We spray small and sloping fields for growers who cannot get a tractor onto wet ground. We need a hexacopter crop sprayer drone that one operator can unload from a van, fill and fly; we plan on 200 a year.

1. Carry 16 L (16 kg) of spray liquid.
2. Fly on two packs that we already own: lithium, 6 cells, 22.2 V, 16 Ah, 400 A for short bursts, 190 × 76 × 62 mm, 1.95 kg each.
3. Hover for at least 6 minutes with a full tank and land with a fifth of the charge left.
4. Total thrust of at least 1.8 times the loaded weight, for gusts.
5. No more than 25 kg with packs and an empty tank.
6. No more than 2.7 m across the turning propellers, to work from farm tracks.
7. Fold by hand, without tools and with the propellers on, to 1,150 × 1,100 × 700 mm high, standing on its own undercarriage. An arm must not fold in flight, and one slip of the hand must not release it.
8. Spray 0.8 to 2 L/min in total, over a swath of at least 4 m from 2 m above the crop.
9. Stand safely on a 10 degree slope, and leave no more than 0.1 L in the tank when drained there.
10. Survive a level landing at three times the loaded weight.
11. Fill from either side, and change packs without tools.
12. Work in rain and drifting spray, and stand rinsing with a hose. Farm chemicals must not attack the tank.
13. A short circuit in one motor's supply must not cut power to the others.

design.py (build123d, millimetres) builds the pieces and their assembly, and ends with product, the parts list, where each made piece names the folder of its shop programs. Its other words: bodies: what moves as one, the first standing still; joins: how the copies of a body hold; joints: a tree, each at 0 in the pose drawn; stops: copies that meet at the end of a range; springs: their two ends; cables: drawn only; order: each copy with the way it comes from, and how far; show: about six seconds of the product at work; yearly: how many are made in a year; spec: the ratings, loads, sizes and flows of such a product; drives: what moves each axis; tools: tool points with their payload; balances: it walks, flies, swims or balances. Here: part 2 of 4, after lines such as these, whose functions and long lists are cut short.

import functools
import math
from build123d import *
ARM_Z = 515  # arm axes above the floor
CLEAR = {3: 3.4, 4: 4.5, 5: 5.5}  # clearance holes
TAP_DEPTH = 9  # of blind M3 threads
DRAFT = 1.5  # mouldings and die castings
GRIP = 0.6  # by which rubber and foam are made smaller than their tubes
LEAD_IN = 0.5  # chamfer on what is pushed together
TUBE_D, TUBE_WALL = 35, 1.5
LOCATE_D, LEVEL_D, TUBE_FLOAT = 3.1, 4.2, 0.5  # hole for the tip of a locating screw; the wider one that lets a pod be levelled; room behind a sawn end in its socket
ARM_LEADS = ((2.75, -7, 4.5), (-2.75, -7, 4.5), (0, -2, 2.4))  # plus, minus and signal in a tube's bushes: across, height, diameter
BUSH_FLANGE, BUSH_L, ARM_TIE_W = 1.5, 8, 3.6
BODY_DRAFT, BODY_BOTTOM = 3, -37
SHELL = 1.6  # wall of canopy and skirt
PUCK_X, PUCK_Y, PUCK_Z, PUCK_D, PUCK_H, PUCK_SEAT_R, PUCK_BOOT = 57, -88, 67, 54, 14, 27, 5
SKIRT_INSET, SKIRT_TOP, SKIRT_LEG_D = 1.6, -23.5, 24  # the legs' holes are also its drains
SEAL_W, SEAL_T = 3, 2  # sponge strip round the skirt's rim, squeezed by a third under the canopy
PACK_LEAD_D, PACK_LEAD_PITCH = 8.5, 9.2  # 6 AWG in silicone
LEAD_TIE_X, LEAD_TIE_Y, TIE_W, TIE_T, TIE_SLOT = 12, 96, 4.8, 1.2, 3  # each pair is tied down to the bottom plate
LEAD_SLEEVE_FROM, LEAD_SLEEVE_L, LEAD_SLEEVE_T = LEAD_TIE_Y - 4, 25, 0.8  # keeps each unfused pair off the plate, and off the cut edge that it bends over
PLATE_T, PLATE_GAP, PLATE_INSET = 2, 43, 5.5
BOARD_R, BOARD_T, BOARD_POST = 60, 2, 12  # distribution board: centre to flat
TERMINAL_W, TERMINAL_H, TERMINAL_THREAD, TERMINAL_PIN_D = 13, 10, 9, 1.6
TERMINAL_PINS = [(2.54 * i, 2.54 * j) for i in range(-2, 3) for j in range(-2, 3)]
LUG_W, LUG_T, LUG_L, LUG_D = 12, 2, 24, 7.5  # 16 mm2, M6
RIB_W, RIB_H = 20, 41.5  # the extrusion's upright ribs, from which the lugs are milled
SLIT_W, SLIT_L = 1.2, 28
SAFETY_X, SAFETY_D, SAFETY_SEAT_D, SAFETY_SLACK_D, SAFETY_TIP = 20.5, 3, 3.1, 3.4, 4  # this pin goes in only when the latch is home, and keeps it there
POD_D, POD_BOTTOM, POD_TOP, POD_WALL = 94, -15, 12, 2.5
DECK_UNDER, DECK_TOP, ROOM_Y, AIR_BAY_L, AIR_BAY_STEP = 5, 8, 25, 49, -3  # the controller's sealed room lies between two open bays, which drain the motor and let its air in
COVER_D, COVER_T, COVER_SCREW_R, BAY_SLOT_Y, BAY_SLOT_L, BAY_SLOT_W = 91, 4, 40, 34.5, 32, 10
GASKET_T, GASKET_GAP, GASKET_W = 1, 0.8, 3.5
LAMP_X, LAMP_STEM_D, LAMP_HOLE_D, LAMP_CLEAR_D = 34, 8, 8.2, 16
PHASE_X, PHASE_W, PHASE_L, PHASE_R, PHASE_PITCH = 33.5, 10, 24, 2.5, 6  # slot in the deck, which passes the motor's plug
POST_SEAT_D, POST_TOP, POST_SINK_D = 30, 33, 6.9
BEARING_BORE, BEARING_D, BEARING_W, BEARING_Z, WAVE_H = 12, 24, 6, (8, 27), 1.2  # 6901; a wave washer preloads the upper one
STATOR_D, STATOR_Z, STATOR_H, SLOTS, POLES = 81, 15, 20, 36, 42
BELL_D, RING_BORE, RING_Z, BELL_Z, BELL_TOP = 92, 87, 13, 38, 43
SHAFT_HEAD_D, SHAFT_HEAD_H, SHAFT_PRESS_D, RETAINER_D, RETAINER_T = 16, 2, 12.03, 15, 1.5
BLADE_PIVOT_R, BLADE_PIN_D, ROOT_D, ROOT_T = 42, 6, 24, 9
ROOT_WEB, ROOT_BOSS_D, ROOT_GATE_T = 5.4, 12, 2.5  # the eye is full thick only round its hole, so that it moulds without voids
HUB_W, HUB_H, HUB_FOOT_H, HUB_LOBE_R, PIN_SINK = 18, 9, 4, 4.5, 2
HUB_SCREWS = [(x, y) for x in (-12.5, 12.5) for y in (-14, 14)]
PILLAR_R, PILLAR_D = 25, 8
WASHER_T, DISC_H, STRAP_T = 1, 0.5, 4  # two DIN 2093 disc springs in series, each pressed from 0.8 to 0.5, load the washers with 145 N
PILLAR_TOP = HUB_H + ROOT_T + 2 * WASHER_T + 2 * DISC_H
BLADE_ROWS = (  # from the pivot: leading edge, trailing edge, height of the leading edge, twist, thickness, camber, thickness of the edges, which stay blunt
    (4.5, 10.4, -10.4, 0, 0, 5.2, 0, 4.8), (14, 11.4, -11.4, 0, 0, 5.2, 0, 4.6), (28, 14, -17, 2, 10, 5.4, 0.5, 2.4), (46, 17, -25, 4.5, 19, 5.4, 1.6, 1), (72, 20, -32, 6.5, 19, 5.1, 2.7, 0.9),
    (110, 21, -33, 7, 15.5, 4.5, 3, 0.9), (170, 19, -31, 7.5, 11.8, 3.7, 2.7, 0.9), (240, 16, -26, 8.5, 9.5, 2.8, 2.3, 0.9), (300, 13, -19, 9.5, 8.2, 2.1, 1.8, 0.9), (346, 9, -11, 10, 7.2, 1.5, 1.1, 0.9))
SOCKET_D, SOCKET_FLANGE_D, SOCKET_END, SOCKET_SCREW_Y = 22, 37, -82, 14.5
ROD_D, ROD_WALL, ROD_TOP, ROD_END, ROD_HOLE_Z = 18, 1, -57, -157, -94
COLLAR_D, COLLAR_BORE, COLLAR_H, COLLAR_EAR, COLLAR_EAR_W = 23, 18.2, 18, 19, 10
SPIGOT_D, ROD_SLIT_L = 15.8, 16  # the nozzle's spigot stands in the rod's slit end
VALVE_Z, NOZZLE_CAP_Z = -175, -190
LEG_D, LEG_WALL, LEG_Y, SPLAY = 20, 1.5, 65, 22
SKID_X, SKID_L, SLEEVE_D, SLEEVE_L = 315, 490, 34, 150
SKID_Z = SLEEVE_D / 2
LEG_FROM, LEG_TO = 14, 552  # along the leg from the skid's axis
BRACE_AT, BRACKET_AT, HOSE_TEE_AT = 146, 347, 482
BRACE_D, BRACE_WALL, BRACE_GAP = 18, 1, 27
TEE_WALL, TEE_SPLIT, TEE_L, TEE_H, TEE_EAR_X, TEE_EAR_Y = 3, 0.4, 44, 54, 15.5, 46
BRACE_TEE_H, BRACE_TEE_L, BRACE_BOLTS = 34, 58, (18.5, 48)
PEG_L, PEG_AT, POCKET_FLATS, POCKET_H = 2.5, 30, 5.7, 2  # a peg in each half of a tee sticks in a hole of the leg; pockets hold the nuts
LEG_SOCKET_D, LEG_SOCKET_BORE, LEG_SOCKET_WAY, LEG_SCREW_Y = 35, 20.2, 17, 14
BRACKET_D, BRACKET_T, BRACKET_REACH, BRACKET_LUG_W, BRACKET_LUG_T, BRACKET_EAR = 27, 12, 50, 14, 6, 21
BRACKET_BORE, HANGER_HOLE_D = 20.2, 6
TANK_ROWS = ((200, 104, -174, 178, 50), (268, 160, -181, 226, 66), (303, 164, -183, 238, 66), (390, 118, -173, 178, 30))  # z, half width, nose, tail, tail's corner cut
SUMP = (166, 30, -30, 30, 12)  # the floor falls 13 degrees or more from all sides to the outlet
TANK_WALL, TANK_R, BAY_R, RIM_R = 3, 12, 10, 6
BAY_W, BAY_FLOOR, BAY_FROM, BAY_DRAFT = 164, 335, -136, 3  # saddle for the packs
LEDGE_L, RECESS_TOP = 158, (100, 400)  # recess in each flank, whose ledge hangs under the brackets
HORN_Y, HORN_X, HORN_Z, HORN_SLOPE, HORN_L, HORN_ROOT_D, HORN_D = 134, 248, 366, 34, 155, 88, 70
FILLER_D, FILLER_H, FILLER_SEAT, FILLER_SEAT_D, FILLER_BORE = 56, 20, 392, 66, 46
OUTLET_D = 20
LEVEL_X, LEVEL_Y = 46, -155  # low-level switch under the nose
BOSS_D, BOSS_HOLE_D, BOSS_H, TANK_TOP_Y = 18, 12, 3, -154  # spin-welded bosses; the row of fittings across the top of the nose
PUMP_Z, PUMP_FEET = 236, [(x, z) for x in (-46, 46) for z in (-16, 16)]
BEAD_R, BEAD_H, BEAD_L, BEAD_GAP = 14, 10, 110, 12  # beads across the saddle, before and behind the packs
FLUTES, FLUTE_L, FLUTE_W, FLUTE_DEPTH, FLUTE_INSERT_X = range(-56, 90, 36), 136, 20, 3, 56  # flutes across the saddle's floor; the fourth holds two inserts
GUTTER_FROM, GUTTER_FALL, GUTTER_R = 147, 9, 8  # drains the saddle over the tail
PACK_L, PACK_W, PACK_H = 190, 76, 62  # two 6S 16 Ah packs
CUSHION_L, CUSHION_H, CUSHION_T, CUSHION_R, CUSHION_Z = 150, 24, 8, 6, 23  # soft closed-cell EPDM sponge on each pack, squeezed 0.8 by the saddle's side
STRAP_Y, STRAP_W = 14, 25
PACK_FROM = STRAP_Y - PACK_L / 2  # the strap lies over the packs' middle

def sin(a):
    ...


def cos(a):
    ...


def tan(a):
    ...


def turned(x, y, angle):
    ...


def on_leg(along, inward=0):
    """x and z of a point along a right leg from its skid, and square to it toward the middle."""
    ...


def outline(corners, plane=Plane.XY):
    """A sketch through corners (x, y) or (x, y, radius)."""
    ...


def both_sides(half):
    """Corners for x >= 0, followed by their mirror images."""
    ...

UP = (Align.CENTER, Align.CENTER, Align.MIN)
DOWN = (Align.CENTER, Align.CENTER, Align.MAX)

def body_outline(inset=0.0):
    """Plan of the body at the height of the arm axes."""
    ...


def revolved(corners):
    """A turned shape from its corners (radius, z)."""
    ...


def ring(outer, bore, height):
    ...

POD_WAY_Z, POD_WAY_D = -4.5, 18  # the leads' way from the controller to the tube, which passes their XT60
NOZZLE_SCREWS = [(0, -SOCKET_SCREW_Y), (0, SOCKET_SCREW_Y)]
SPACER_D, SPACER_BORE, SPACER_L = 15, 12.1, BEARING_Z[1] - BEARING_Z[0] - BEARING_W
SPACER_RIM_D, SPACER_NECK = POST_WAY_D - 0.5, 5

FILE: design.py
SPACER_ENDS = [[(SPACER_D / 2, end), (SPACER_D / 2, end + way * SPACER_NECK), (SPACER_RIM_D / 2, end + way * SPACER_NECK)] for end, way in ((0, 1), (SPACER_L, -1))]
SPACER_MOUTHS = [[(SPACER_BORE / 2 + 0.4, end), (SPACER_BORE / 2, end + way * 0.4)] for end, way in ((0, 1), (SPACER_L, -1))]


def make_bearing_spacer():
    """Takes the shaft screw's pull from one inner ring to the other; its rim centres it in the post until the shaft comes."""
    return revolved([*SPACER_ENDS[0], *reversed(SPACER_ENDS[1]), *SPACER_MOUTHS[1], *reversed(SPACER_MOUTHS[0])])


def make_shaft_retainer():
    return ring(RETAINER_D, CLEAR[4], RETAINER_T)


# ================================================================ Propellers
def hub_bar():
    with BuildSketch() as bar:
        SlotCenterToCenter(2 * BLADE_PIVOT_R, HUB_W)
        Circle(SHAFT_HEAD_D / 2 + 3)
        fillet([v for v in bar.vertices() if abs(v.X) < 10 and abs(v.Y) > 1], 3.5)
    return bar.sketch


def hub_foot():
    with BuildSketch() as foot:
        SlotCenterToCenter(2 * BLADE_PIVOT_R, HUB_W)
        x, y = HUB_SCREWS[-1]
        Rectangle(2 * (x + HUB_LOBE_R), 2 * y)
        with Locations(*HUB_SCREWS):
            Circle(HUB_LOBE_R)
        fillet([v for v in foot.vertices() if abs(v.X) < PILLAR_R and abs(abs(v.Y) - HUB_W / 2) < 0.1 or abs(v.X) < x and abs(abs(v.Y) - y) < 0.1], 3.2)
    return foot.sketch


def make_hub():
    with BuildPart() as hub:
        extrude(hub_foot(), amount=HUB_FOOT_H)
        extrude(hub_bar(), amount=HUB_H)
        with Locations((-PILLAR_R, 0), (PILLAR_R, 0)):
            Cylinder(PILLAR_D / 2, PILLAR_TOP, align=UP)
        Cylinder(SHAFT_HEAD_D / 2, HUB_H, align=UP, mode=Mode.SUBTRACT)
        with Locations(*HUB_SCREWS):
            Cylinder(CLEAR[3] / 2, HUB_H, align=UP, mode=Mode.SUBTRACT)
        with Locations((-BLADE_PIVOT_R, 0), (BLADE_PIVOT_R, 0)):
            Cylinder(2.5, HUB_H, align=UP, mode=Mode.SUBTRACT)  # M5
        with Locations((-BLADE_PIVOT_R, 0, HUB_H), (BLADE_PIVOT_R, 0, HUB_H)):  # the pivots' shoulders, not their threads, take the blades' pull
            Cylinder(BLADE_PIN_D / 2 + 0.025, PIN_SINK, align=DOWN, mode=Mode.SUBTRACT)
        with Locations((-PILLAR_R, 0, PILLAR_TOP), (PILLAR_R, 0, PILLAR_TOP)):
            Cylinder(1.5, TAP_DEPTH, align=DOWN, mode=Mode.SUBTRACT)  # M3
    return hub.part


def strap_outline():
    with BuildSketch() as strap:
        Rectangle(2 * BLADE_PIVOT_R, HUB_W - 4)
        with Locations((-BLADE_PIVOT_R, 0), (0, 0), (BLADE_PIVOT_R, 0)):
            Circle(HUB_W / 2)
        fillet([v for v in strap.vertices() if abs(v.Y) > 1], 8)
    return strap.sketch


STRAP_SLOTS, STRAP_SLOT_L, STRAP_SLOT_W, STRAP_EYE_D = (-13, 13), 12, 7, 6


def make_hub_strap():
    with BuildPart() as strap:
        with BuildSketch():
            add(strap_outline())
            Circle(STRAP_EYE_D / 2, mode=Mode.SUBTRACT)
            with Locations(*[(x, 0) for x in STRAP_SLOTS]):
                SlotOverall(STRAP_SLOT_L, STRAP_SLOT_W, mode=Mode.SUBTRACT)
            with Locations((-PILLAR_R, 0), (PILLAR_R, 0)):
                Circle(CLEAR[3] / 2, mode=Mode.SUBTRACT)
            with Locations((-BLADE_PIVOT_R, 0), (BLADE_PIVOT_R, 0)):
                Circle(BLADE_PIN_D / 2 + 0.025, mode=Mode.SUBTRACT)
        extrude(amount=STRAP_T)
    return strap.part


def blade_stations(count=28):
    """Rows at steps that widen toward the tip, on a smooth curve through BLADE_ROWS: x, leading edge y and z, trailing edge y and z, thickness, camber, thickness of the edges."""
    rates = [[(v - u) / (b[0] - a[0]) for u, v in zip(a, b)] for a, b in zip(BLADE_ROWS, BLADE_ROWS[1:])]
    slopes = [rates[0], *([2 * p * q / (p + q) if p * q > 0 else 0 for p, q in zip(a, b)] for a, b in zip(rates, rates[1:])), rates[-1]]
    out = []
    for i in range(count):
        x = BLADE_ROWS[0][0] + (BLADE_ROWS[-1][0] - BLADE_ROWS[0][0]) * (i / (count - 1)) ** 1.5
        k = min(sum(row[0] <= x for row in BLADE_ROWS), len(BLADE_ROWS) - 1) - 1
        h = BLADE_ROWS[k + 1][0] - BLADE_ROWS[k][0]
        t = (x - BLADE_ROWS[k][0]) / h
        _, lead, trail, rise, twist, *section = [(1 + 2 * t) * (1 - t) ** 2 * a + t * (1 - t) ** 2 * h * p + t * t * (3 - 2 * t) * b + t * t * (t - 1) * h * q
                                                 for a, b, p, q in zip(BLADE_ROWS[k], BLADE_ROWS[k + 1], slopes[k], slopes[k + 1])]
        out.append((x, lead, rise, trail, rise - (lead - trail) * tan(twist), *section))
    return out


AEROFOIL = ((0, 0, 0), (0.03, 0.42, 0.13), (0.12, 0.8, 0.46), (0.3, 1, 0.89), (0.55, 0.84, 0.97), (0.8, 0.45, 0.6), (1, 0, 0))  # along the chord: share of the thickness, and of the camber


def camber_line(station, hand):
    """The middle of a blade's section, from the leading to the trailing edge."""
    x, lead, lead_z, trail, trail_z, thick, camber, edge = station
    return [Vector(x, hand * (lead + (trail - lead) * u), lead_z + (trail_z - lead_z) * u + camber * arch) for u, share, arch in AEROFOIL]


def blade_moulding(hand):
    """Along x from its pivot. hand 1 leads with its +y edge and turns anticlockwise. The eye, cored from below up to its gate, runs out through a full shank into the aerofoil."""
    with BuildPart() as part:
        sections = []
        steps = [u ** 0.7 for u, share, arch in AEROFOIL]
        for station in blade_stations():
            thick, edge, middle = station[5], station[7], camber_line(station, hand)
            halves = [Vector(0, 0, edge + (thick - edge) * share) / 2 for u, share, arch in AEROFOIL]
            top, under = [[point + half * way for point, half in zip(middle, halves)] for way in (1, -1)]
            bulge = Vector(0, hand * edge / 10, 0)
            sections.append(Wire([Edge.make_spline(top, parameters=steps), Edge.make_three_point_arc(top[-1], middle[-1] - bulge, under[-1]),
                                  Edge.make_spline(under, parameters=steps), Edge.make_three_point_arc(under[0], middle[0] + bulge, top[0])]))
        add(Solid.make_loft(sections))
        upper = [(ROOT_D / 2 - 0.2, ROOT_WEB / 2, 0), (ROOT_BOSS_D / 2 + 0.1, ROOT_WEB / 2, 0.8), (ROOT_BOSS_D / 2, ROOT_T / 2, 0)]
        core = [(0, ROOT_T / 2 - ROOT_GATE_T), (BLADE_PIN_D / 2 - 0.2, ROOT_T / 2 - ROOT_GATE_T), (BLADE_PIN_D / 2 - 0.1, -ROOT_T / 2)]
        add(revolved([*core, *[(r, -z, round_) for r, z, round_ in reversed(upper)], (ROOT_D / 2, 0), *upper, (0, ROOT_T / 2)]))
    return part.part


BLADE_HOLE_D = BLADE_PIN_D + 0.2


def blade(hand):
    """The hole is drilled through where the sprue stood, so that no weld line or gate crosses the eye."""
    with BuildPart() as part:
        add(blade_moulding(hand))
        Cylinder(BLADE_HOLE_D / 2, 2 * ROOT_T, mode=Mode.SUBTRACT)
    return part.part


def make_blade_ccw():
    return blade(1)


def make_blade_cw():
    return blade(-1)


# ================================================================ Nozzle drops
COVER_TOP = POD_BOTTOM - GASKET_GAP
SOCKET_TOP, SOCKET_FLANGE_T, SOCKET_WAY_D = COVER_TOP - COVER_T, 4.5, 16

SOCKET_OUTSIDE = [(SOCKET_D / 2 - 0.5, SOCKET_END), (SOCKET_D / 2, SOCKET_END + 0.5), (SOCKET_D / 2, SOCKET_TOP - SOCKET_FLANGE_T), (SOCKET_FLANGE_D / 2, SOCKET_TOP - SOCKET_FLANGE_T), (SOCKET_FLANGE_D / 2, SOCKET_TOP)]
SOCKET_SEAT = [(ROD_D / 2 + 0.45, SOCKET_END), (ROD_D / 2 + 0.05, SOCKET_END + 0.4), (ROD_D / 2 + 0.05, ROD_TOP), (SOCKET_WAY_D / 2, ROD_TOP)]


def make_nozzle_socket():
    with BuildPart() as socket:
        add(revolved([*SOCKET_OUTSIDE, (SOCKET_WAY_D / 2, SOCKET_TOP), *reversed(SOCKET_SEAT)]))
        with Locations(*[(x, y, SOCKET_TOP) for x, y in NOZZLE_SCREWS]):
            Cylinder(CLEAR[3] / 2, SOCKET_FLANGE_T, align=DOWN, mode=Mode.SUBTRACT)
    return socket.part


ROD_SLOT_W, ROD_SLOT_L, ROD_SLOT_Z = 10, 24, ROD_HOLE_Z - ROD_END - 5


def make_nozzle_rod():
    """z from its lower end; the hose enters through its side."""
    with BuildPart() as rod:
        add(ring(ROD_D, ROD_D - 2 * ROD_WALL, ROD_TOP - ROD_END))
        with BuildSketch(Plane.YZ):
            with Locations((0, ROD_SLOT_Z)):
                SlotOverall(ROD_SLOT_L, ROD_SLOT_W, rotation=90)
        extrude(amount=-ROD_D, mode=Mode.SUBTRACT)
        Box(SLIT_W, ROD_D, ROD_SLIT_L, align=UP, mode=Mode.SUBTRACT)
        with Locations(Location((0, 0, COLLAR_H / 2), (0, -90, 0))):
            Cylinder(LOCATE_D / 2, ROD_D, align=UP, mode=Mode.SUBTRACT)
    return rod.part


def collar_section():
    """The extrusion that the collar is cut from."""
    with BuildSketch() as section:
        Circle(COLLAR_D / 2)
        Rectangle(COLLAR_EAR, COLLAR_EAR_W, align=(Align.MIN, Align.CENTER))
        fillet([v for v in section.vertices() if abs(v.Y) > 1], 0.8)
        Circle(COLLAR_BORE / 2, mode=Mode.SUBTRACT)
    return section.sketch


COLLAR_SCREW_X = COLLAR_EAR - 4


def make_nozzle_collar():
    """One screw pinches the rod's slit end onto the nozzle's spigot; another passes through the rod into the spigot, and keeps the fan's direction."""
    with BuildPart() as collar:
        extrude(collar_section(), amount=COLLAR_H / 2, both=True)
        Box(COLLAR_EAR, SLIT_W, COLLAR_H, align=(Align.MIN, Align.CENTER, Align.CENTER), mode=Mode.SUBTRACT)
        with Locations(Location((COLLAR_SCREW_X, 0, 0), (90, 0, 0))):
            Cylinder(CLEAR[3] / 2, 10, align=UP, mode=Mode.SUBTRACT)
            Cylinder(1.5, 10, align=DOWN, mode=Mode.SUBTRACT)  # M3
        Cylinder(1.5, COLLAR_D, rotation=(0, -90, 0), align=UP, mode=Mode.SUBTRACT)  # M3
        with Locations((0, 0, COLLAR_H / 2)):
            Cone(COLLAR_BORE / 2, COLLAR_BORE / 2 + LEAD_IN, LEAD_IN, align=DOWN, mode=Mode.SUBTRACT)
    return collar.part


# ================================================================ Landing gear
def gear_tube(d, wall, start, end, holes, hole_d):
    """A tube along z with cross holes along y."""
    with BuildPart() as tube:
        with Locations((0, 0, start)):
            add(ring(d, d - 2 * wall, end - start))
        with Locations(*[Location((0, 0, z), (90, 0, 0)) for z in holes]):
            Cylinder(hole_d / 2, d, mode=Mode.SUBTRACT)
    return tube.part


LEG_BOLT_AT = (ARM_Z - SKID_Z) / cos(SPLAY)  # halfway between the plates
BRACE_X, BRACE_Z = on_leg(BRACE_AT)
LEG_HOLE_D, CROSS_HOLE_D = 4.2, 3.2
LEG_STATIONS = ((PEG_AT, 90), (BRACE_AT, 0), (BRACKET_AT + BRACKET_T / 2, 0))  # holes that place the skid's tee, the brace's tee and the tank's bracket: along the leg, and turn from y


def make_leg():
    with BuildPart() as leg:
        add(gear_tube(LEG_D, LEG_WALL, LEG_FROM, LEG_TO, [LEG_BOLT_AT], LEG_HOLE_D))
        chamfer(leg.edges().group_by(Axis.Z)[-1].sort_by(SortBy.RADIUS)[-1], LEAD_IN)
        with Locations(*[Pos(0, 0, z) * Rot(0, 0, turn) * Rot(90, 0, 0) for z, turn in LEG_STATIONS]):
            Cylinder(LOCATE_D / 2, LEG_D, mode=Mode.SUBTRACT)
    return leg.part


def make_skid():
    return gear_tube(LEG_D, LEG_WALL, -SKID_L / 2, SKID_L / 2, [-LEG_Y, LEG_Y], CROSS_HOLE_D)


BRACE_L = round(2 * (BRACE_X - BRACE_GAP))


def make_brace():
    return gear_tube(BRACE_D, BRACE_WALL, -BRACE_L / 2, BRACE_L / 2, [s * (BRACE_X - BRACE_BOLTS[1]) for s in (-1, 1)], CROSS_HOLE_D)


def make_skid_sleeve():
    return ring(SLEEVE_D, LEG_D - GRIP, SLEEVE_L)


def make_leg_socket():
    """Along the leg; both ends are mitred to lie against the plates, and the leg stops on a shoulder."""
    with BuildPart() as socket:
        Cylinder(LEG_SOCKET_D / 2, 2 * PLATE_GAP)
        Box(100, 100, PLATE_GAP, rotation=(0, SPLAY, 0), mode=Mode.INTERSECT)
        Cylinder(LEG_SOCKET_WAY / 2, 2 * PLATE_GAP, mode=Mode.SUBTRACT)
        with Locations((0, 0, LEG_TO - LEG_BOLT_AT)):
            Cylinder(LEG_SOCKET_BORE / 2, 2 * PLATE_GAP, align=DOWN, mode=Mode.SUBTRACT)
        Cylinder(LEG_HOLE_D / 2, LEG_SOCKET_D, rotation=(90, 0, 0), mode=Mode.SUBTRACT)
        with Locations(*[Location((0, s * LEG_SCREW_Y, e * PLATE_GAP / 2 / cos(SPLAY)), (0, SPLAY, 0)) for s in (-1, 1) for e in (-1, 1)]):
            Cylinder(1.5, 2 * TAP_DEPTH, mode=Mode.SUBTRACT)  # M3
    return socket.part


def half_pipe(d, start, end, angle):
    """A round from start to end, lying in the XY plane at an angle to x."""
    with BuildPart() as pipe:
        with Locations(Rot(0, 0, angle) * Pos(start, 0, 0) * Rot(0, 90, 0)):
            Cylinder(d / 2, end - start, align=UP)
    return pipe.part


TEE_BOSS_Z, TEE_EAR_Z = LEG_D / 2 + TEE_WALL, 4  # floors of the pockets


def peg():
    """Stands into the leg's seat in half of a tee."""
    return revolved([(0, LEG_D / 2 - PEG_L), (LOCATE_D / 2 - 0.2, LEG_D / 2 - PEG_L), (LOCATE_D / 2, LEG_D / 2 - 1), (LOCATE_D / 2 + 0.02, LEG_D / 2 + 0.5), (0, LEG_D / 2 + 0.5)])


def nut_pocket():
    """Holds an M3 nut against turning, or takes a cap screw's head."""
    with BuildPart() as pocket:
        with BuildSketch():
            RegularPolygon(POCKET_FLATS / 2, 6, major_radius=False, rotation=30)
        extrude(amount=2 * POCKET_H, taper=-DRAFT)
    return pocket.part


def skid_tee_seats(past=0.0):
    return [half_pipe(LEG_D, -TEE_L / 2 - past, TEE_L / 2 + past, 0), half_pipe(LEG_D, LEG_FROM, TEE_H + past, 90), half_pipe(LEG_D - 5, 0, LEG_FROM, 90)]


def make_skid_tee():
    """Half of a tee: the skid lies along x, the leg along y."""
    with BuildPart() as tee:
        add(half_pipe(LEG_D + 2 * TEE_WALL, -TEE_L / 2, TEE_L / 2, 0))
        add(half_pipe(LEG_D + 2 * TEE_WALL - 0.4, 0, TEE_H, 90))
        Cone(5.5, 4.8, TEE_BOSS_Z + POCKET_H, align=UP)
        with BuildSketch(Plane.XY.offset(TEE_SPLIT)):
            with Locations((0, TEE_EAR_Y)):
                SlotCenterToCenter(2 * TEE_EAR_X, 10)
        extrude(amount=TEE_EAR_Z + POCKET_H - TEE_SPLIT, taper=DRAFT)
        split(bisect_by=Plane.XY.offset(TEE_SPLIT), keep=Keep.TOP)
        add(skid_tee_seats(), mode=Mode.SUBTRACT)
        with Locations((0, PEG_AT)):
            add(peg())
        with Locations((0, 0, TEE_BOSS_Z), (-TEE_EAR_X, TEE_EAR_Y, TEE_EAR_Z), (TEE_EAR_X, TEE_EAR_Y, TEE_EAR_Z)):
            Cylinder(CLEAR[3] / 2, LEG_D, mode=Mode.SUBTRACT)
            add(nut_pocket(), mode=Mode.SUBTRACT)
    return tee.part


BRACE_BOSS_Z = BRACE_D / 2 + TEE_WALL


def brace_tee_seats(hand, past=0.0):
    return [half_pipe(LEG_D, -BRACE_TEE_H / 2 - past, BRACE_TEE_H / 2 + past, 90 + hand * SPLAY), half_pipe(BRACE_D, BRACE_X - BRACE_L / 2 - 0.3, BRACE_TEE_L + past, 90 + hand * 90)]


def brace_tee(hand):
    """Half of a slanted tee: the brace leaves along -x (hand 1) or +x, and the leg leans toward it."""
    with BuildPart() as tee:
        add(half_pipe(LEG_D + 2 * TEE_WALL, -BRACE_TEE_H / 2, BRACE_TEE_H / 2, 90 + hand * SPLAY))
        add(half_pipe(BRACE_D + 2 * TEE_WALL, BRACE_GAP - 3.5, BRACE_TEE_L, 90 + hand * 90))
        with BuildSketch(Plane.XY.offset(TEE_SPLIT)):  # a web joins the two shells and takes the pinch screw
            with Locations((-hand * BRACE_GAP / 2, 0)):
                Rectangle(BRACE_GAP, BRACE_D + 2)
        extrude(amount=TEE_EAR_Z + POCKET_H - TEE_SPLIT, taper=DRAFT)
        with Locations((-hand * BRACE_BOLTS[1], 0)):
            Cone(5.5, 4.8, BRACE_BOSS_Z + POCKET_H, align=UP)
        split(bisect_by=Plane.XY.offset(TEE_SPLIT), keep=Keep.TOP)
        add(brace_tee_seats(hand, 10), mode=Mode.SUBTRACT)
        add(peg())
        with Locations(*[(-hand * x, 0, z) for x, z in zip(BRACE_BOLTS, (TEE_EAR_Z, BRACE_BOSS_Z))]):
            Cylinder(CLEAR[3] / 2, LEG_D, mode=Mode.SUBTRACT)
            add(nut_pocket(), mode=Mode.SUBTRACT)
    return tee.part


def make_brace_tee_right():
    return brace_tee(1)


def make_brace_tee_left():
    return brace_tee(-1)


BRACKET_EAR_W, BRACKET_SCREW_X = 12, BRACKET_EAR - 4.5


def bracket_outline(lug=True):
    with BuildSketch() as plan:
        Circle(BRACKET_D / 2)
        Rectangle(BRACKET_EAR, BRACKET_EAR_W, align=(Align.MIN, Align.CENTER))
        if lug:
            with Locations((-BRACKET_REACH / 2, 0)):
                SlotCenterToCenter(BRACKET_REACH, BRACKET_LUG_W)
        fillet([v for v in plan.vertices() if abs(math.hypot(v.X, v.Y) - BRACKET_D / 2) < 0.01 and abs(v.Y) > 1], 4.5)
    return plan.sketch


def make_tank_bracket():
    """z along the leg, from its underside."""
    with BuildPart() as bracket:
        extrude(bracket_outline(), amount=BRACKET_LUG_T)
        extrude(bracket_outline(False), amount=BRACKET_T)
        with Locations((0, 0, BRACKET_T)):
            CounterSinkHole(BRACKET_BORE / 2, BRACKET_BORE / 2 + LEAD_IN, BRACKET_T, 90)
        Box(BRACKET_EAR, SLIT_W, BRACKET_T, align=(Align.MIN, Align.CENTER, Align.MIN), mode=Mode.SUBTRACT)
        with Locations((-BRACKET_REACH, 0)):
            Cylinder(HANGER_HOLE_D / 2, BRACKET_T, align=UP, mode=Mode.SUBTRACT)
        with Locations(Location((BRACKET_SCREW_X, 0, BRACKET_T / 2), (90, 0, 0))):
            Cylinder(CLEAR[3] / 2, 10, align=UP, mode=Mode.SUBTRACT)
            Cylinder(1.5, 10, align=DOWN, mode=Mode.SUBTRACT)  # M3
        with Locations(Location((0, 0, BRACKET_T / 2), (90, 0, 0))):
            Cylinder(1.5, BRACKET_D, align=UP, mode=Mode.SUBTRACT)  # M3, locating screw
    return bracket.part


# ================================================================ Tank
LEDGE_AT, LEDGE_DEPTH = BRACKET_AT - BOSS_H, BRACKET_REACH + 15  # along and square to the legs


def tank_hull(wall):
    """The faceted body: each facet lies wall inside the one through SUMP and TANK_ROWS."""
    def corners(z, half, nose, tail, cut):
        return [Vector(half, nose, z), Vector(half, tail - cut, z), Vector(half - cut, tail, z), Vector(cut - half, tail, z), Vector(-half, tail - cut, z), Vector(-half, nose, z)]

    rings = [corners(*row) for row in (SUMP, *TANK_ROWS)]
    with BuildPart() as hull:
        with Locations((0, 0, SUMP[0] + wall)):
            Box(600, 600, TANK_ROWS[-1][0] - SUMP[0] - 2 * wall, align=UP)
        for low, high in zip(rings, rings[1:]):
            for k in range(6):
                out = (low[(k + 1) % 6] - low[k]).cross(high[k] - low[k]).normalized()
                split(bisect_by=Plane(low[k] - out * wall, z_dir=out), keep=Keep.BOTTOM)
        fillet(hull.edges(), TANK_R - wall)
    return hull.part


def horn(side, wall):
    """A filler horn: a slanting cone with round ends, and a level seat for the neck."""
    root, elbow = HORN_ROOT_D / 2 - wall, HORN_D / 2 - wall
    square = 90 - math.degrees(math.asin((root - elbow) / HORN_L))
    top, heading = (side * HORN_X, HORN_Y, HORN_Z), (side * cos(HORN_SLOPE), 0, sin(HORN_SLOPE))
    with BuildPart() as part:
        with BuildSketch(Plane(origin=top, x_dir=heading, z_dir=(0, -side, 0))):
            with BuildLine():
                outer, inner = CenterArc((0, 0), elbow, 0, square), CenterArc((-HORN_L, 0), root, square, 180 - square)
                Line(outer @ 1, inner @ 0)
                Line(inner @ 1, outer @ 0)
            make_face()
        revolve(axis=Axis(top, heading))
        split(bisect_by=Plane.XY.offset(FILLER_SEAT - wall - 1), keep=Keep.BOTTOM)
        with Locations(top):
            seat, rise = FILLER_SEAT_D / 2 - wall, FILLER_SEAT - HORN_Z - wall
            add(revolved([(0, 0), (seat, 0), (seat, rise, 3.5 - wall), (0, rise)]))
    return part.part


@functools.cache
def tank_form(wall=0.0):
    """The tank as one closed solid; with wall, the room inside it."""
    with BuildPart() as bay:
        with BuildSketch(Plane.XY.offset(BAY_FLOOR - wall)):
            with Locations((0, BAY_FROM - wall)):
                Rectangle(BAY_W + 2 * wall, 500, align=(Align.CENTER, Align.MIN))
        extrude(amount=80, taper=-BAY_DRAFT)
        fillet([e for e in bay.edges() if e.center().Z < BAY_FLOOR + 60 and e.center().Y < 300], BAY_R + wall)
    with BuildPart() as recess:
        flank = [on_leg(LEDGE_AT - wall, LEDGE_DEPTH + wall), on_leg(LEDGE_AT - wall), (200, 420), (RECESS_TOP[0] - wall - 6, 420)]
        extrude(outline(flank, Plane.XZ), amount=LEDGE_L / 2 + wall, both=True)
        draft(recess.faces().filter_by(Axis.Y), Plane.XY.offset(flank[0][1]), -2)
        fillet(recess.edges(), 5 + wall)
    with BuildPart() as form:
        add(tank_hull(wall))
        add([horn(s, wall) for s in (-1, 1)])
        fillet(form.edges(Select.NEW), 5 + wall)
        add([recess.part, recess.part.mirror(Plane.YZ)], mode=Mode.SUBTRACT)
        fillet(form.edges(Select.NEW), 6 - wall)
        add(bay.part, mode=Mode.SUBTRACT)
        fillet(form.edges(Select.NEW), RIM_R - wall)
        for y in (PACK_FROM - BEAD_GAP, PACK_FROM + PACK_L + BEAD_GAP):
            with Locations(Location((0, y, BAY_FLOOR + BEAD_H - BEAD_R), (0, 90, 0))):
                add(revolved([(0, -BEAD_L / 2 + wall), (BEAD_R - wall, -BEAD_L / 2 + wall, BEAD_R - wall - 0.5), (BEAD_R - wall, BEAD_L / 2 - wall, BEAD_R - wall - 0.5), (0, BEAD_L / 2 - wall)]))
            fillet(form.edges(Select.NEW), 2 + wall)
        with BuildSketch(Plane.XY.offset(BAY_FLOOR - FLUTE_DEPTH - wall)):
            with Locations(*[(0, y) for y in FLUTES]):
                SlotOverall(FLUTE_L + wall, FLUTE_W + wall)
        extrude(amount=FLUTE_DEPTH, taper=-40, mode=Mode.SUBTRACT)
        with Locations(Location((0, GUTTER_FROM, BAY_FLOOR + GUTTER_R), (-90 - GUTTER_FALL, 0, 0))):
            Cone(GUTTER_R + wall - 0.5, 2 * GUTTER_R + wall, 120, align=UP, mode=Mode.SUBTRACT)
    return form.part


def leg_place(sx, sy, along=0.0, inward=0.0):
    """A place on a leg: z up the leg, x outward."""
    x, z = on_leg(along, inward)
    return Pos(sx * x, sy * LEG_Y, z) * Rot(0, 0, 90 - 90 * sx) * Rot(0, -SPLAY, 0)


LEGS = [(sx, sy) for sx in (1, -1) for sy in (-1, 1)]
HANGERS = [leg_place(sx, sy, LEDGE_AT, BRACKET_REACH) for sx, sy in LEGS]
STRAP_ANCHORS = [Pos(0, STRAP_Y - LEG_Y, 0) * leg_place(sx, 1, LEDGE_AT, BRACKET_REACH) for sx in (1, -1)]
NOSE_LEAN = math.degrees(math.atan2(TANK_ROWS[0][2] - TANK_ROWS[1][2], TANK_ROWS[1][0] - TANK_ROWS[0][0]))
PUMP_PLACE = Pos(0, TANK_ROWS[0][2] - (PUMP_Z - TANK_ROWS[0][0]) * tan(NOSE_LEAN), PUMP_Z) * Rot(90 + NOSE_LEAN, 0, 0)  # z out of the nose, y up
PUMP_BOSSES = [PUMP_PLACE * Pos(x, z, 0) for x, z in PUMP_FEET]
SPARE_INSERTS, INSERT_D = [*[Pos(x, TANK_TOP_Y, TANK_ROWS[-1][0]) for x in (-96, -66, 66, 96)], *[Pos(s * FLUTE_INSERT_X, FLUTES[3], BAY_FLOOR - FLUTE_DEPTH) for s in (-1, 1)]], 8
BREATHER = Pos(0, TANK_TOP_Y, TANK_ROWS[-1][0])  # frees the air above the horns' mouths, which would keep 1.5 L out
FLOOR_FALL = math.degrees(math.atan2(TANK_ROWS[0][0] - SUMP[0], SUMP[2] - TANK_ROWS[0][2]))
LEVEL_PLACE = Pos(LEVEL_X, LEVEL_Y, SUMP[0] + (SUMP[2] - LEVEL_Y) * tan(FLOOR_FALL)) * Rot(180 - FLOOR_FALL, 0, 0)
TANK_BOSSES = [*HANGERS, *STRAP_ANCHORS, *PUMP_BOSSES, BREATHER, LEVEL_PLACE]
FILLERS = [Pos(s * HORN_X, HORN_Y, FILLER_SEAT) for s in (-1, 1)]

def make_tank():
    with BuildPart() as tank:
        add(tank_form())
        add(tank_form(TANK_WALL), mode=Mode.SUBTRACT)
        with Locations(*FILLERS):
            Cylinder(FILLER_BORE / 2, 4 * TANK_WALL, mode=Mode.SUBTRACT)
        with Locations((0, 0, SUMP[0])):
            Cylinder(OUTLET_D / 2, 4 * TANK_WALL, mode=Mode.SUBTRACT)
        with Locations(*TANK_BOSSES):
            Cylinder(BOSS_HOLE_D / 2, 3 * TANK_WALL, mode=Mode.SUBTRACT)
        with Locations(*SPARE_INSERTS):
            Cylinder(INSERT_D / 2, 3 * TANK_WALL, mode=Mode.SUBTRACT)
    return tank.part


def make_pack_cushion():
    with BuildPart() as cushion:
        with BuildSketch():
            RectangleRounded(CUSHION_H, CUSHION_L, CUSHION_R)
        extrude(amount=CUSHION_T)
    return cushion.part


# ================================================================ Standard parts
def screw(d, length, head, key, depth):
    """A socket screw; head: the corners of its head, from the shank outward and up."""
    with BuildPart() as part:
        add(revolved([(0, -length), (0.38 * d, -length), (d / 2, 0.12 * d - length), *head]))
        with BuildSketch(Plane.XY.offset(head[-1][1])):
            RegularPolygon(key / 2, 6, major_radius=False)
        extrude(amount=-depth, mode=Mode.SUBTRACT)
    return part.part


@functools.cache
def cap_screw(d, length):  # ISO 4762
    head, key = {3: (5.5, 2.5), 4: (7, 3)}[d]
    return screw(d, length, [(d / 2, 0), (head / 2, 0), (head / 2, 0.9 * d), (0.45 * head, d), (0, d)], key, 0.55 * d)


@functools.cache
def button_screw(d, length):  # ISO 7380
    head, key = {3: (5.7, 2), 4: (7.6, 2.5), 5: (9.5, 3), 6: (10.5, 4)}[d]
    high = 0.55 * d
    return screw(d, length, [(d / 2, 0), (head / 2, 0), (head / 2, 0.15 * high), (0.45 * head, 0.45 * high), (0.23 * head, high), (0, high)], key, 0.6 * high)


def countersunk_screw(length):  # ISO 10642, M3
    return screw(3, length, [(1.5, -1.86), (3.36, 0), (0, 0)], 2, 1.1)


@functools.cache
def shoulder_screw(d, length, thread, thread_length, head, high):
    """The shoulder's end lies on z = 0."""
    return screw(thread, thread_length, [(thread / 2, 0), (d / 2, 0), (d / 2, length), (head / 2, length), (head / 2, length + high - 0.4), (head / 2 - 0.4, length + high), (0, length + high)], d / 2, 0.6 * high)


@functools.cache
def nut(d, flats, high, collar=0.0):
    with BuildPart() as part:
        with BuildSketch():
            RegularPolygon(flats / 2, 6, major_radius=False)
        extrude(amount=high)
        if collar:
            with Locations((0, 0, high)):
                Cone(0.47 * flats, 0.4 * flats, collar, align=UP)
        Cylinder(d / 2, high + collar, align=UP, mode=Mode.SUBTRACT)
    return part.part


@functools.cache
def lock_nut(d):  # ISO 10511
    return nut(d, *{3: (5.5, 2.4, 1.6), 4: (7, 3.2, 1.8), 5: (8, 4.7, 1.5)}[d])


@functools.cache
def clinch_nut(d):
    shank, body, high = {3: (4.2, 6.3, 1.5), 4: (5.4, 7.9, 2)}[d]
    return revolved([(d / 2, -0.9), (shank / 2, -0.9), (shank / 2, 0), (body / 2, 0), (body / 2, high), (d / 2, high)])


def bearing_outer():
    return revolved([(8.2, 0), (BEARING_D / 2 - 0.3, 0), (BEARING_D / 2, 0.3), (BEARING_D / 2, BEARING_W - 0.3), (BEARING_D / 2 - 0.3, BEARING_W), (8.2, BEARING_W)])


def rivet_nut():
    """M4, as it is set, closed at its end so that the tank stays tight."""
    r = INSERT_D / 2
    return revolved([(2, 1), (6.5, 1), (6.5, 0), (r, 0), (r, -TANK_WALL), (5.5, -TANK_WALL), (5.5, -TANK_WALL - 1.2), (r, -TANK_WALL - 1.6), (r, -11), (0, -11), (0, -9.5), (2, -9.5)])


BOSS_THREAD = 11


@functools.cache
def tank_boss(d):
    """A blind boss with a stainless thread, spin-welded by its flange."""
    floor, r = BOSS_H - BOSS_THREAD, BOSS_HOLE_D / 2
    return revolved([(d / 2, BOSS_H), (BOSS_D / 2, BOSS_H), (BOSS_D / 2, 0), (r, 0), (r, floor - 1), (r - 1, floor - 2), (0, floor - 2), (0, floor), (d / 2, floor)])


def breather():
    """Its membrane, under the lid, passes air and no liquid."""
    with BuildPart() as part:
        add(revolved([(4, -TANK_WALL), (BOSS_HOLE_D / 2, -TANK_WALL), (BOSS_HOLE_D / 2, 0), (BOSS_D / 2, 0), (BOSS_D / 2, 6, 1.5), (0, 6), (0, 4.5), (4, 4.5)]))
        with Locations((0, 0, 3.5)):
            Box(BOSS_D, 3, 1.2, mode=Mode.SUBTRACT)
    return part.part


SLEEVED_W, SLEEVED_H = 2 * (PACK_LEAD_D + LEAD_SLEEVE_T), PACK_LEAD_D + 2 * LEAD_SLEEVE_T


def lead_sleeve():
    """As it is shrunk on a pair of pack leads, along z."""
    with BuildPart() as sleeve:
        with BuildSketch():
            SlotOverall(SLEEVED_W, SLEEVED_H)
            SlotOverall(2 * PACK_LEAD_D, PACK_LEAD_D, mode=Mode.SUBTRACT)
        extrude(amount=LEAD_SLEEVE_L)
    return sleeve.part


def lead_tie():
    """Round a sleeved pair of pack leads, and through the plate whose top is at z = 0."""
    def loop(t):
        return outline(both_sides([(PACK_LEAD_D + t, -PLATE_T - t, t), (PACK_LEAD_D + t, 0, 0), (SLEEVED_W / 2 + t, SLEEVED_H / 3, 0), (SLEEVED_W / 2 + t, SLEEVED_H + t, SLEEVED_H / 2 + t)]), Plane.XZ)

    with BuildPart() as tie:
        extrude(loop(TIE_T), amount=TIE_W / 2, both=True)
        extrude(loop(0), amount=TIE_W, both=True, mode=Mode.SUBTRACT)
        with Locations((0, 0, SLEEVED_H)):
            Box(6, 7.5, 5.5, align=UP)
    return tie.part


def grommet(hole, bores):
    """Split, so that it goes round leads that have their plugs on; the split is not drawn, simplified. bores: x, y and diameter, on either side of the middle."""
    r = hole / 2
    with BuildPart() as part:
        add(revolved([(0, -1.6), (r + 2.5, -1.6, 0.7), (r + 2.5, 0), (r, 0), (r, SHELL), (r + 2.5, SHELL), (r + 2.5, SHELL + 1.6, 0.7), (0, SHELL + 1.6)]))
        for x, y, d in bores:
            with Locations((-x, y), (x, y)):
                Hole(d / 2)
    return part.part


def skirt_seal():
    """As it is stuck on, before the canopy squeezes it."""
    with BuildPart() as seal:
        for out, mode in ((SEAL_T, Mode.ADD), (0, Mode.SUBTRACT)):
            loft([Pos(0, 0, SKIRT_TOP - down) * body_outline(SKIRT_INSET + down * tan(BODY_DRAFT) - out) for down in (SEAL_W, 0)], ruled=True, mode=mode)
    return seal.part


def arm_bush(corners, height):
    """A split bush for an arm's three leads, at a height from the tube's axis; its x axis points down."""
    with BuildPart() as bush:
        add(revolved(corners))
        for y, z, d in ARM_LEADS:
            with Locations((height - z, y)):
                Hole(d / 2)
    return bush.part


def lead_bush():
    r = POD_WAY_D / 2
    return arm_bush([(0, -1.2), (r + 1.5, -1.2), (r + 1.5, 0), (r + 0.2, 0), (r + 0.2, 5), (r - 0.5, 6), (0, 6)], POD_WAY_Z)


def tube_bush():
    r = TUBE_D / 2 - TUBE_WALL
    return arm_bush([(0, -BUSH_FLANGE), (r + 1.2, -BUSH_FLANGE), (r + 1.2, 0), (r + 0.2, 0), (r + 0.2, BUSH_L - 1), (r - 0.6, BUSH_L), (r - 2, BUSH_L), (r - 2, 1), (0, 1)], 0)


def phase_bush():
    """Split; z from the deck's underside."""
    with BuildPart() as bush:
        for grow, depth in ((0.2, DECK_TOP - DECK_UNDER), (1, -1)):
            with BuildSketch():
                RectangleRounded(PHASE_W + 2 * grow, PHASE_L + 2 * grow, PHASE_R + grow)
            extrude(amount=depth)
        with GridLocations(0, PHASE_PITCH, 1, 3):
            Hole(ARM_LEADS[0][2] / 2)
    return bush.part


def wave_washer():
    """At its working height; free, it stands 2 high."""
    thick = 0.3
    wave = (WAVE_H - thick) / 2
    rims = [Edge.make_spline([(*turned(d / 2, 0, a), wave + wave * cos(3 * a)) for a in range(0, 360, 10)], periodic=True) for d in (BEARING_D - 4, BEARING_D - 0.4)]
    with BuildPart() as washer:
        extrude(Face.make_surface_from_curves(*rims), amount=thick, dir=(0, 0, 1))
    return washer.part


def safety_pin():
    """Its sprung ball, just beyond the far cheek, is not drawn."""
    r, tip = SAFETY_D / 2, -RIB_W - SAFETY_TIP
    return revolved([(0, tip), (r - 0.5, tip), (r, tip + 0.8), (r, 0), (3, 0), (3, 1.5), (2, 2), (2, 4.5), (3, 5), (3, 7, 1), (0, 7)])


def pack_terminal():
    with BuildPart() as terminal:
        Box(TERMINAL_W, TERMINAL_W, TERMINAL_H, align=UP)
        with Locations(*TERMINAL_PINS):  # square pins, whose corners bite 0.12 into the plated holes, are drawn round
            Cylinder(TERMINAL_PIN_D / 2 + 0.01, BOARD_T + 1.5, align=DOWN)
        with Locations((0, 0, TERMINAL_H)):
            Hole(3, TERMINAL_THREAD)  # M6
    return terminal.part


def pack_lug():
    """Its lead leaves along y, in a heat-shrink sleeve."""
    with BuildPart() as lug:
        with BuildSketch():
            Circle(LUG_W / 2)
            add(outline(both_sides([(LUG_W / 2, 0), (LUG_W / 2, 6), (2, 14)])))
            Circle(3.2, mode=Mode.SUBTRACT)
        extrude(amount=LUG_T)
        with Locations(Location((0, LUG_L, LUG_D / 2), (90, 0, 0))):
            Cylinder(LUG_D / 2, 13, align=UP)
            Cylinder(2.75, 11, align=UP, mode=Mode.SUBTRACT)
    return lug.part


def skid_plug():
    bore = LEG_D / 2 - LEG_WALL + 0.04
    return revolved([(0, 3), (LEG_D / 2, 3, 1.2), (LEG_D / 2, 0), (bore, 0), (bore, -10), (bore - 1, -11), (bore - 2.2, -11), (bore - 2.2, 0), (0, 0)])


@functools.cache
def band(d1, d2, apart, width, thick):
    """A tie drawn round two rounds that lie side by side along z, the second toward +x."""
    slant = math.degrees(math.asin((d1 - d2) / 2 / apart))
    with BuildPart() as tie:
        for grow, mode in ((thick, Mode.ADD), (0, Mode.SUBTRACT)):
            with BuildSketch():
                r1, r2 = d1 / 2 + grow, d2 / 2 + grow
                with BuildLine():
                    ThreePointArc(turned(r1, 0, 90 - slant), (-r1, 0), turned(r1, 0, slant - 90))
                    ends = [(apart + r2 * sin(slant), s * r2 * cos(slant)) for s in (-1, 1)]
                    Line(turned(r1, 0, slant - 90), ends[0])
                    ThreePointArc(ends[0], (apart + r2, 0), ends[1])
                    Line(ends[1], turned(r1, 0, 90 - slant))
                make_face()
            extrude(amount=width / 2, both=True, mode=mode)
    return tie.part


# ================================================================ Bought units
def motor_stator():
    """Laminations on a spoked carrier, with a coil on each tooth."""
    with BuildPart() as stator:
        with BuildSketch(Plane.XY.offset(STATOR_Z)):
            Circle(28)
            Circle(POST_SEAT_D / 2 + 0.03, mode=Mode.SUBTRACT)
            with PolarLocations(21.5, 6):
                Circle(4, mode=Mode.SUBTRACT)
        extrude(amount=POST_TOP - STATOR_Z)
        with BuildSketch(Plane.XY.offset(STATOR_Z)):
            Circle(STATOR_D / 2)
            Circle(26, mode=Mode.SUBTRACT)
            with PolarLocations(35.5, SLOTS, 5):
                Rectangle(13, 1.2, mode=Mode.SUBTRACT)
        extrude(amount=STATOR_H)
        with BuildSketch(Plane.XY.offset(STATOR_Z - 3.5)):
            with PolarLocations(34, SLOTS):
                Rectangle(9, 3.6)
        extrude(amount=STATOR_H + 7)
    return stator.part


def motor_ring():
    """Steel ring lined with magnets."""
    with BuildPart() as part:
        with Locations((0, 0, RING_Z)):
            add(ring(BELL_D, RING_BORE, BELL_Z - RING_Z))
        with BuildSketch(Plane.XY.offset(STATOR_Z)):
            with PolarLocations(STATOR_D / 2 + 0.4 + 1.5, POLES):
                Rectangle(3, 5)
        extrude(amount=STATOR_H)
    return part.part


@functools.cache
def case(length, width, height, corner=3.0, edge=1.0):
    with BuildPart() as part:
        Box(length, width, height, align=UP)
        fillet(part.edges().filter_by(Axis.Z), corner)
        chamfer(part.edges().group_by(Axis.Z)[-1], edge)
    return part.part


ESC_X, ESC_L, ESC_W, ESC_H = -10, 48, 42, 13
PHASE_PLUG_W, PHASE_PLUG_H, PHASE_PLUG_L, PHASE_PLUG_Z = 21.5, 8.4, 6, 6.3


def motor_controller():
    """Its supply and signal leads are potted in at one end; the motor's keyed socket is in the other."""
    with BuildPart() as part:
        add(case(ESC_L, ESC_W, ESC_H))
        extrude(outline(plug_key(PHASE_PLUG_W - 2, PHASE_PLUG_H - 2), Plane.YZ.offset(ESC_L / 2)).moved(Pos(0, 0, PHASE_PLUG_Z)), amount=7, dir=(-1, 0, 0), mode=Mode.SUBTRACT)
    return part.part


@functools.cache
def disc_spring(thick, high):
    """DIN 2093, 12.5 x 6.2, as fitted."""
    return revolved([(6.25, 0), (6.25, thick), (3.1, high), (3.1, high - thick)])


def pod_lamp():
    return revolved([(0, COVER_T), (LAMP_STEM_D / 2, COVER_T), (LAMP_STEM_D / 2, 0), (6.5, 0), (6, -8, 4), (0, -8)])


def module(length, width, height, sockets):
    """An avionics case with a row of keyed sockets in each end."""
    with BuildPart() as part:
        add(case(length, width, height))
        with Locations(*[(s * length / 2, (k - (sockets - 1) / 2) * 9, height / 2) for s in (-1, 1) for k in range(sockets)]):
            Box(8, 7.5, 5, mode=Mode.SUBTRACT)
    return part.part


FC_L, FC_W, FC_H, PAD_T = 72, 52, 22, 3
UNIT_Y, UNIT_L, UNIT_H = 90, 42, 14  # power unit before the platform, receiver behind it


def make_controller_pad():
    with BuildPart() as pad:
        with BuildSketch():
            RectangleRounded(FC_L - 4, FC_W - 4, 4)
            RectangleRounded(FC_L - 28, FC_W - 28, 4, mode=Mode.SUBTRACT)
        extrude(amount=PAD_T)
    return pad.part


def puck():
    r = PUCK_D / 2
    with BuildPart() as part:
        add(revolved([(0, 0), (r, 0), (r, 6, 3), (r - 4.5, PUCK_H - 1, 2), (r - 6, PUCK_H - 1), (r - 6, PUCK_H - 2.5), (r - 7.5, PUCK_H - 2.5), (r - 7.5, PUCK_H, 1), (0, PUCK_H)]))
        with Locations(Location((0, 3 - r, 4), (90, 0, 0))):
            Cone(3.3, 2.5, 3 + PUCK_BOOT, align=UP)  # the lead's boot
    return part.part


def antenna():
    """z out of the wall; the whip hangs toward +x."""
    with BuildPart() as part:
        Cylinder(3.175, SHELL + 2.2, align=DOWN)  # SMA, 1/4-36
        Cylinder(4.5, 9, align=UP)
        Cylinder(3.5, 30, align=UP)
        with Locations((0, 0, 30)):
            Sphere(4.2)
        with Locations(Location((0, 0, 30), (0, 90 + BODY_DRAFT, 0))):
            Cone(3.6, 3, 85, align=UP)
    return part.part


XT60_W, XT60_H, XT60_FROM, XT60_TO, XT60_PLUG = 15.6, 8.2, 44, 61, 12


def plug_key(w, h):
    """A connector's section, keyed by two cut corners."""
    return [(-w / 2, -h / 2), (w / 2 - h / 3, -h / 2), (w / 2, -h / 6), (w / 2, h / 6), (w / 2 - h / 3, h / 2), (-w / 2, h / 2)]


@functools.cache
def xt_body(length, width, height, room=0.0):
    with BuildPart() as part:
        extrude(outline(plug_key(width, height), Plane.YZ), amount=length)
        if room > 0:
            extrude(outline(plug_key(width - 2, height - 2), Plane.YZ.offset(length)), amount=-room, mode=Mode.SUBTRACT)
        else:
            extrude(outline(plug_key(width - 1.96, height - 1.96), Plane.YZ), amount=room)
    return part.part


XT30_W, XT30_H, XT30_L, XT30_PLUG = 10.2, 5.2, 9, 7
MAIN_W, MAIN_H, MAIN_L, MAIN_PITCH, MAIN_MOUTH = 36, 16, 26, 16, 14  # the packs' connectors
HOSE_D, FEED_D = 8, 12
FITTING_D, FITTING_L = 15, 17


@functools.cache
def release_collar(d):
    return revolved([(d / 2, -3), (d / 2 + 1.8, -3), (d / 2 + 1.8, -2), (d / 2 + 1, -2), (d / 2 + 1, 1), (d / 2 + 3.2, 1), (d / 2 + 3.2, 3.2), (d / 2, 3.2)])


@functools.cache
def fitting(*mouths):
    """A push-fit body; each mouth is a turn from +z, and its hose's diameter."""
    with BuildPart() as part:
        for turn, d in mouths:
            reach = FITTING_L + 2 * (d - HOSE_D) + 4 * (len(mouths) > 2)
            with Locations(Rot(0, turn, 0)):
                add(revolved([(0, 0), (5.5, 0), (5.5, reach - 14), (d / 2 + 3.5, reach - 12), (d / 2 + 3.5, reach), (0, reach)]))
        for turn, d in mouths:
            reach = FITTING_L + 2 * (d - HOSE_D) + 4 * (len(mouths) > 2)
            with Locations(Rot(0, turn, 0)):
                add(revolved([(0, 0), (3, 0), (3, reach - 11), (d / 2, reach - 11), (d / 2, reach - 3), (d / 2 + 1.8, reach - 3), (d / 2 + 1.8, reach - 2), (d / 2 + 1, reach - 2), (d / 2 + 1, reach), (0, reach)]), mode=Mode.SUBTRACT)
    return part.part


SPIGOT_TOP, COLLAR_Z = ROD_END + COLLAR_H, ROD_END + COLLAR_H / 2


def nozzle_body():
    """With strainer, and a diaphragm anti-drip valve under the fluted side cap; its spigot has a dimple for the locating screw."""
    with BuildPart() as part:
        add(revolved([(0, SPIGOT_TOP), (SPIGOT_D / 2 - 1, SPIGOT_TOP), (SPIGOT_D / 2, SPIGOT_TOP - 1), (SPIGOT_D / 2, ROD_END), (ROD_D / 2, ROD_END), (ROD_D / 2, ROD_END - 5), (8, ROD_END - 6),
                      (8, NOZZLE_CAP_Z + 5), (11, NOZZLE_CAP_Z + 4), (11, NOZZLE_CAP_Z), (9, NOZZLE_CAP_Z), (9, NOZZLE_CAP_Z - 12), (0, NOZZLE_CAP_Z - 12)]))
        with Locations(Location((0, 0, VALVE_Z), (0, 90, 0))):
            add(revolved([(0, -10), (7, -10), (9.5, -7), (9.5, 13), (13, 13), (13, 27), (11, 29), (7, 29), (6.5, 42), (3, 42), (3, 40), (0, 40)]))
            with Locations((0, 0, 20)):
                with PolarLocations(13, 6):
                    Box(4, 3.5, 13)
        with Locations((0, 0, NOZZLE_CAP_Z - 6)):
            Box(4, 23, 4)  # lugs for the cap
        with Locations((0, 0, SPIGOT_TOP)):
            Cylinder(HOSE_D / 2, 14, align=DOWN, mode=Mode.SUBTRACT)
            Cylinder(2.5, 70, align=DOWN, mode=Mode.SUBTRACT)
        with Locations(Location((2 - SPIGOT_D / 2, 0, COLLAR_Z), (0, -90, 0))):
            Cylinder(LOCATE_D / 2, 3, align=UP, mode=Mode.SUBTRACT)
    return part.part


UNION_AT, UNION_TILT = (-60, 0, -54), 122


def nozzle_hose():
    """From the union through the slot in the rod, and down into the nozzle."""
    heading = Vector(sin(UNION_TILT), 0, cos(UNION_TILT))
    start, mouth = (Vector(UNION_AT) + heading * s for s in (FITTING_L - 11, FITTING_L + 5))
    with BuildPart() as hose:
        with BuildLine() as path:
            Line(start, mouth)
            Spline(mouth, (-8.5, 0, ROD_HOLE_Z - 5), (0, 0, SPIGOT_TOP + 1), tangents=[heading, (0, 0, -1)])
            Line((0, 0, SPIGOT_TOP + 1), (0, 0, SPIGOT_TOP - 14))
        with BuildSketch(Plane(start, z_dir=heading)):
            Circle(HOSE_D / 2)
            Circle(2.5, mode=Mode.SUBTRACT)
        sweep(path=path.wire())
    return hose.part


def nozzle_cap():
    """Quarter-turn cap with a flat-fan tip; z from its rim."""
    with BuildPart() as part:
        add(revolved([(9, 0), (14, 0), (14, -11), (10.5, -17), (9.5, -22), (4.5, -22), (4, -26, 2), (0.6, -26), (0.6, -20), (2.5, -18), (2.5, -12), (9, -12)]))
        with BuildSketch(Plane.YZ):
            with Locations((0, 0)):
                add(outline(both_sides([(17.5, -1), (17.5, -13), (12, -22)])))
            Rectangle(19, 60, mode=Mode.SUBTRACT)
        extrude(amount=1.5, both=True)  # wings
        with Locations((0, 0, -6)):
            with PolarLocations(14, 6):
                Box(2, 3, 9)
            Box(4, 23, 4, mode=Mode.SUBTRACT)
    return part.part


def filler_neck():
    """A threaded neck, spin-welded by its flange."""
    spigot, r = FILLER_BORE / 2, FILLER_D / 2
    return revolved([(spigot - 2, -TANK_WALL), (spigot, -TANK_WALL), (spigot, 0), (r + 2, 0), (r + 2, 3), (r, 3), (r, FILLER_H), (r - 3.5, FILLER_H), (r - 3.5, 4), (spigot - 2, 2)])


def filler_cap():
    """z from the neck's top."""
    with BuildPart() as part:
        add(revolved([(FILLER_D / 2, -16), (34, -16), (34, 4, 3), (6, 4), (5, 7), (0.75, 7), (0.75, 0), (FILLER_D / 2, 0)]))
        with Locations((0, 0, -7)):
            with PolarLocations(34, 12):
                Cylinder(2, 16)
    return part.part


OUTLET_DROP, OUTLET_REACH = 20, 34
PORT_D, PORT_DEPTH = 17, 10  # push-fit ports for the 12 mm hose


def tank_outlet():
    """A spin-welded elbow with a strainer; its port points to -x."""
    with BuildPart() as part:
        add(revolved([(0, TANK_WALL), (OUTLET_D / 2, TANK_WALL), (OUTLET_D / 2, 0), (17, 0), (17, -4), (10, -5), (10, -OUTLET_DROP - 9, 4), (0, -OUTLET_DROP - 9)]))
        with Locations(Location((0, 0, -OUTLET_DROP), (0, -90, 0))):
            Cylinder(PORT_D / 2, OUTLET_REACH, align=UP)
            Cylinder(4.5, OUTLET_REACH, align=UP, mode=Mode.SUBTRACT)
            with Locations((0, 0, OUTLET_REACH)):
                Cylinder(FEED_D / 2, PORT_DEPTH, align=DOWN, mode=Mode.SUBTRACT)
        with Locations((0, 0, -OUTLET_DROP - 4.5)):
            Cylinder(6, 40, align=UP, mode=Mode.SUBTRACT)
    return part.part


LEVEL_L = 26


def level_switch():
    """Spin-welded by its flange; its prism stands inside."""
    r = BOSS_HOLE_D / 2
    return revolved([(0, -TANK_WALL - r), (r, -TANK_WALL), (r, 0), (BOSS_D / 2, 0), (BOSS_D / 2, 5), (7.5, 5), (7, 18), (3, 21), (2.5, LEVEL_L), (0, LEVEL_L)])


PUMP_AXIS, PUMP_PORT_Y, PUMP_PORT_X, PUMP_FOOT_H = 36, -76, 48, 8


def pump_case():
    """z out of the tank's nose, y up: the motor above, the diaphragm head beneath, and under that the cap of its bypass valve."""
    with BuildPart() as part:
        with Locations(*[(x, y, BOSS_H) for x, y in PUMP_FEET]):
            Cylinder(9, PUMP_FOOT_H, align=UP)
        with BuildSketch(Plane.XY.offset(BOSS_H + 3)):
            RectangleRounded(2 * PUMP_FEET[-1][0] + 14, 2 * PUMP_FEET[-1][1] + 14, 7)
        extrude(amount=3)
        with Locations((0, 0, BOSS_H + 5)):
            Box(30, 44, 8, align=UP)
        with Locations(Location((0, 0, PUMP_AXIS), (-90, 0, 0))):
            add(revolved([(0, -45), (26, -45), (26, 34, 3), (0, 34)]))
            with Locations((0, 0, -92)):
                add(case(52, 52, 50, 9))
                Cone(8, 9, 7, align=DOWN)
                with GridLocations(38, 38, 2, 2):
                    Cylinder(3, 2, align=DOWN)
            with Locations((0, 0, -50)):
                Cylinder(12.2, 70, align=UP, mode=Mode.SUBTRACT)
                Cylinder(4.03, 90, align=UP, mode=Mode.SUBTRACT)
        with Locations(Location((0, PUMP_PORT_Y, PUMP_AXIS), (0, 90, 0))):
            Cylinder(10, 2 * PUMP_PORT_X - 24)
            Cylinder(PORT_D / 2, 2 * PUMP_PORT_X)
            Cylinder(4.5, 2 * PUMP_PORT_X, mode=Mode.SUBTRACT)
            with Locations((0, 0, -PUMP_PORT_X), (0, 0, PUMP_PORT_X)):
                Cylinder(FEED_D / 2, 2 * PORT_DEPTH, mode=Mode.SUBTRACT)
        with Locations(*PUMP_FEET):
            Cylinder(CLEAR[4] / 2, 12, align=UP, mode=Mode.SUBTRACT)
    return part.part


def pump_rotor():
    with BuildPart() as part:
        with Locations(Location((0, 0, PUMP_AXIS), (-90, 0, 0))):
            add(revolved([(0, -49.9), (4, -49.9), (4, -22), (12.15, -22), (12.15, 19.9), (4, 19.9), (4, 33), (0, 33)]))
            with Locations((1.5, 0, -44)):
                Cylinder(9, 8)  # eccentric
    return part.part


METER_X, METER_Y, METER_RISE, METER_REACH = 120, -42, 18, 32  # from the front brace's axis


def flow_meter():
    """On a clip round the front brace, which runs along x through the origin."""
    with BuildPart() as part:
        with Locations((0, METER_Y, METER_RISE - 10)):
            Cylinder(17, 22, align=UP)
            with PolarLocations(17, 4, 45):
                Cylinder(3.5, 22, align=UP)
                Cylinder(2.2, 23.5, align=UP)  # the lid's screws
        with Locations(Location((0, METER_Y, METER_RISE), (90, 0, 0))):
            Cylinder(PORT_D / 2, 2 * METER_REACH)
            Cylinder(4.5, 2 * METER_REACH, mode=Mode.SUBTRACT)
            with Locations((0, 0, -METER_REACH), (0, 0, METER_REACH)):
                Cylinder(FEED_D / 2, 2 * PORT_DEPTH, mode=Mode.SUBTRACT)
        with BuildSketch(Plane.YZ):
            Circle(BRACE_D / 2 + 2)
            Polygon((-34, 9), (-34, 3), (-8, -4), (-8, 6), align=None)
            Circle(BRACE_D / 2, mode=Mode.SUBTRACT)  # as fitted; off the brace its jaws spring 2 mm closer
            Rectangle(20, BRACE_D - 1.2, align=(Align.MIN, Align.CENTER), mode=Mode.SUBTRACT)
        extrude(amount=8, both=True)
    return part.part


def battery_pack():
    with BuildPart() as part:
        Box(PACK_W, PACK_L, PACK_H, align=UP)
        fillet(part.edges(), 5)
        with Locations((0, PACK_L / 2, PACK_H - 12)):
            Box(25, 44, 2)  # pull tab
    return part.part


STRAP_T_WEB = 1.5
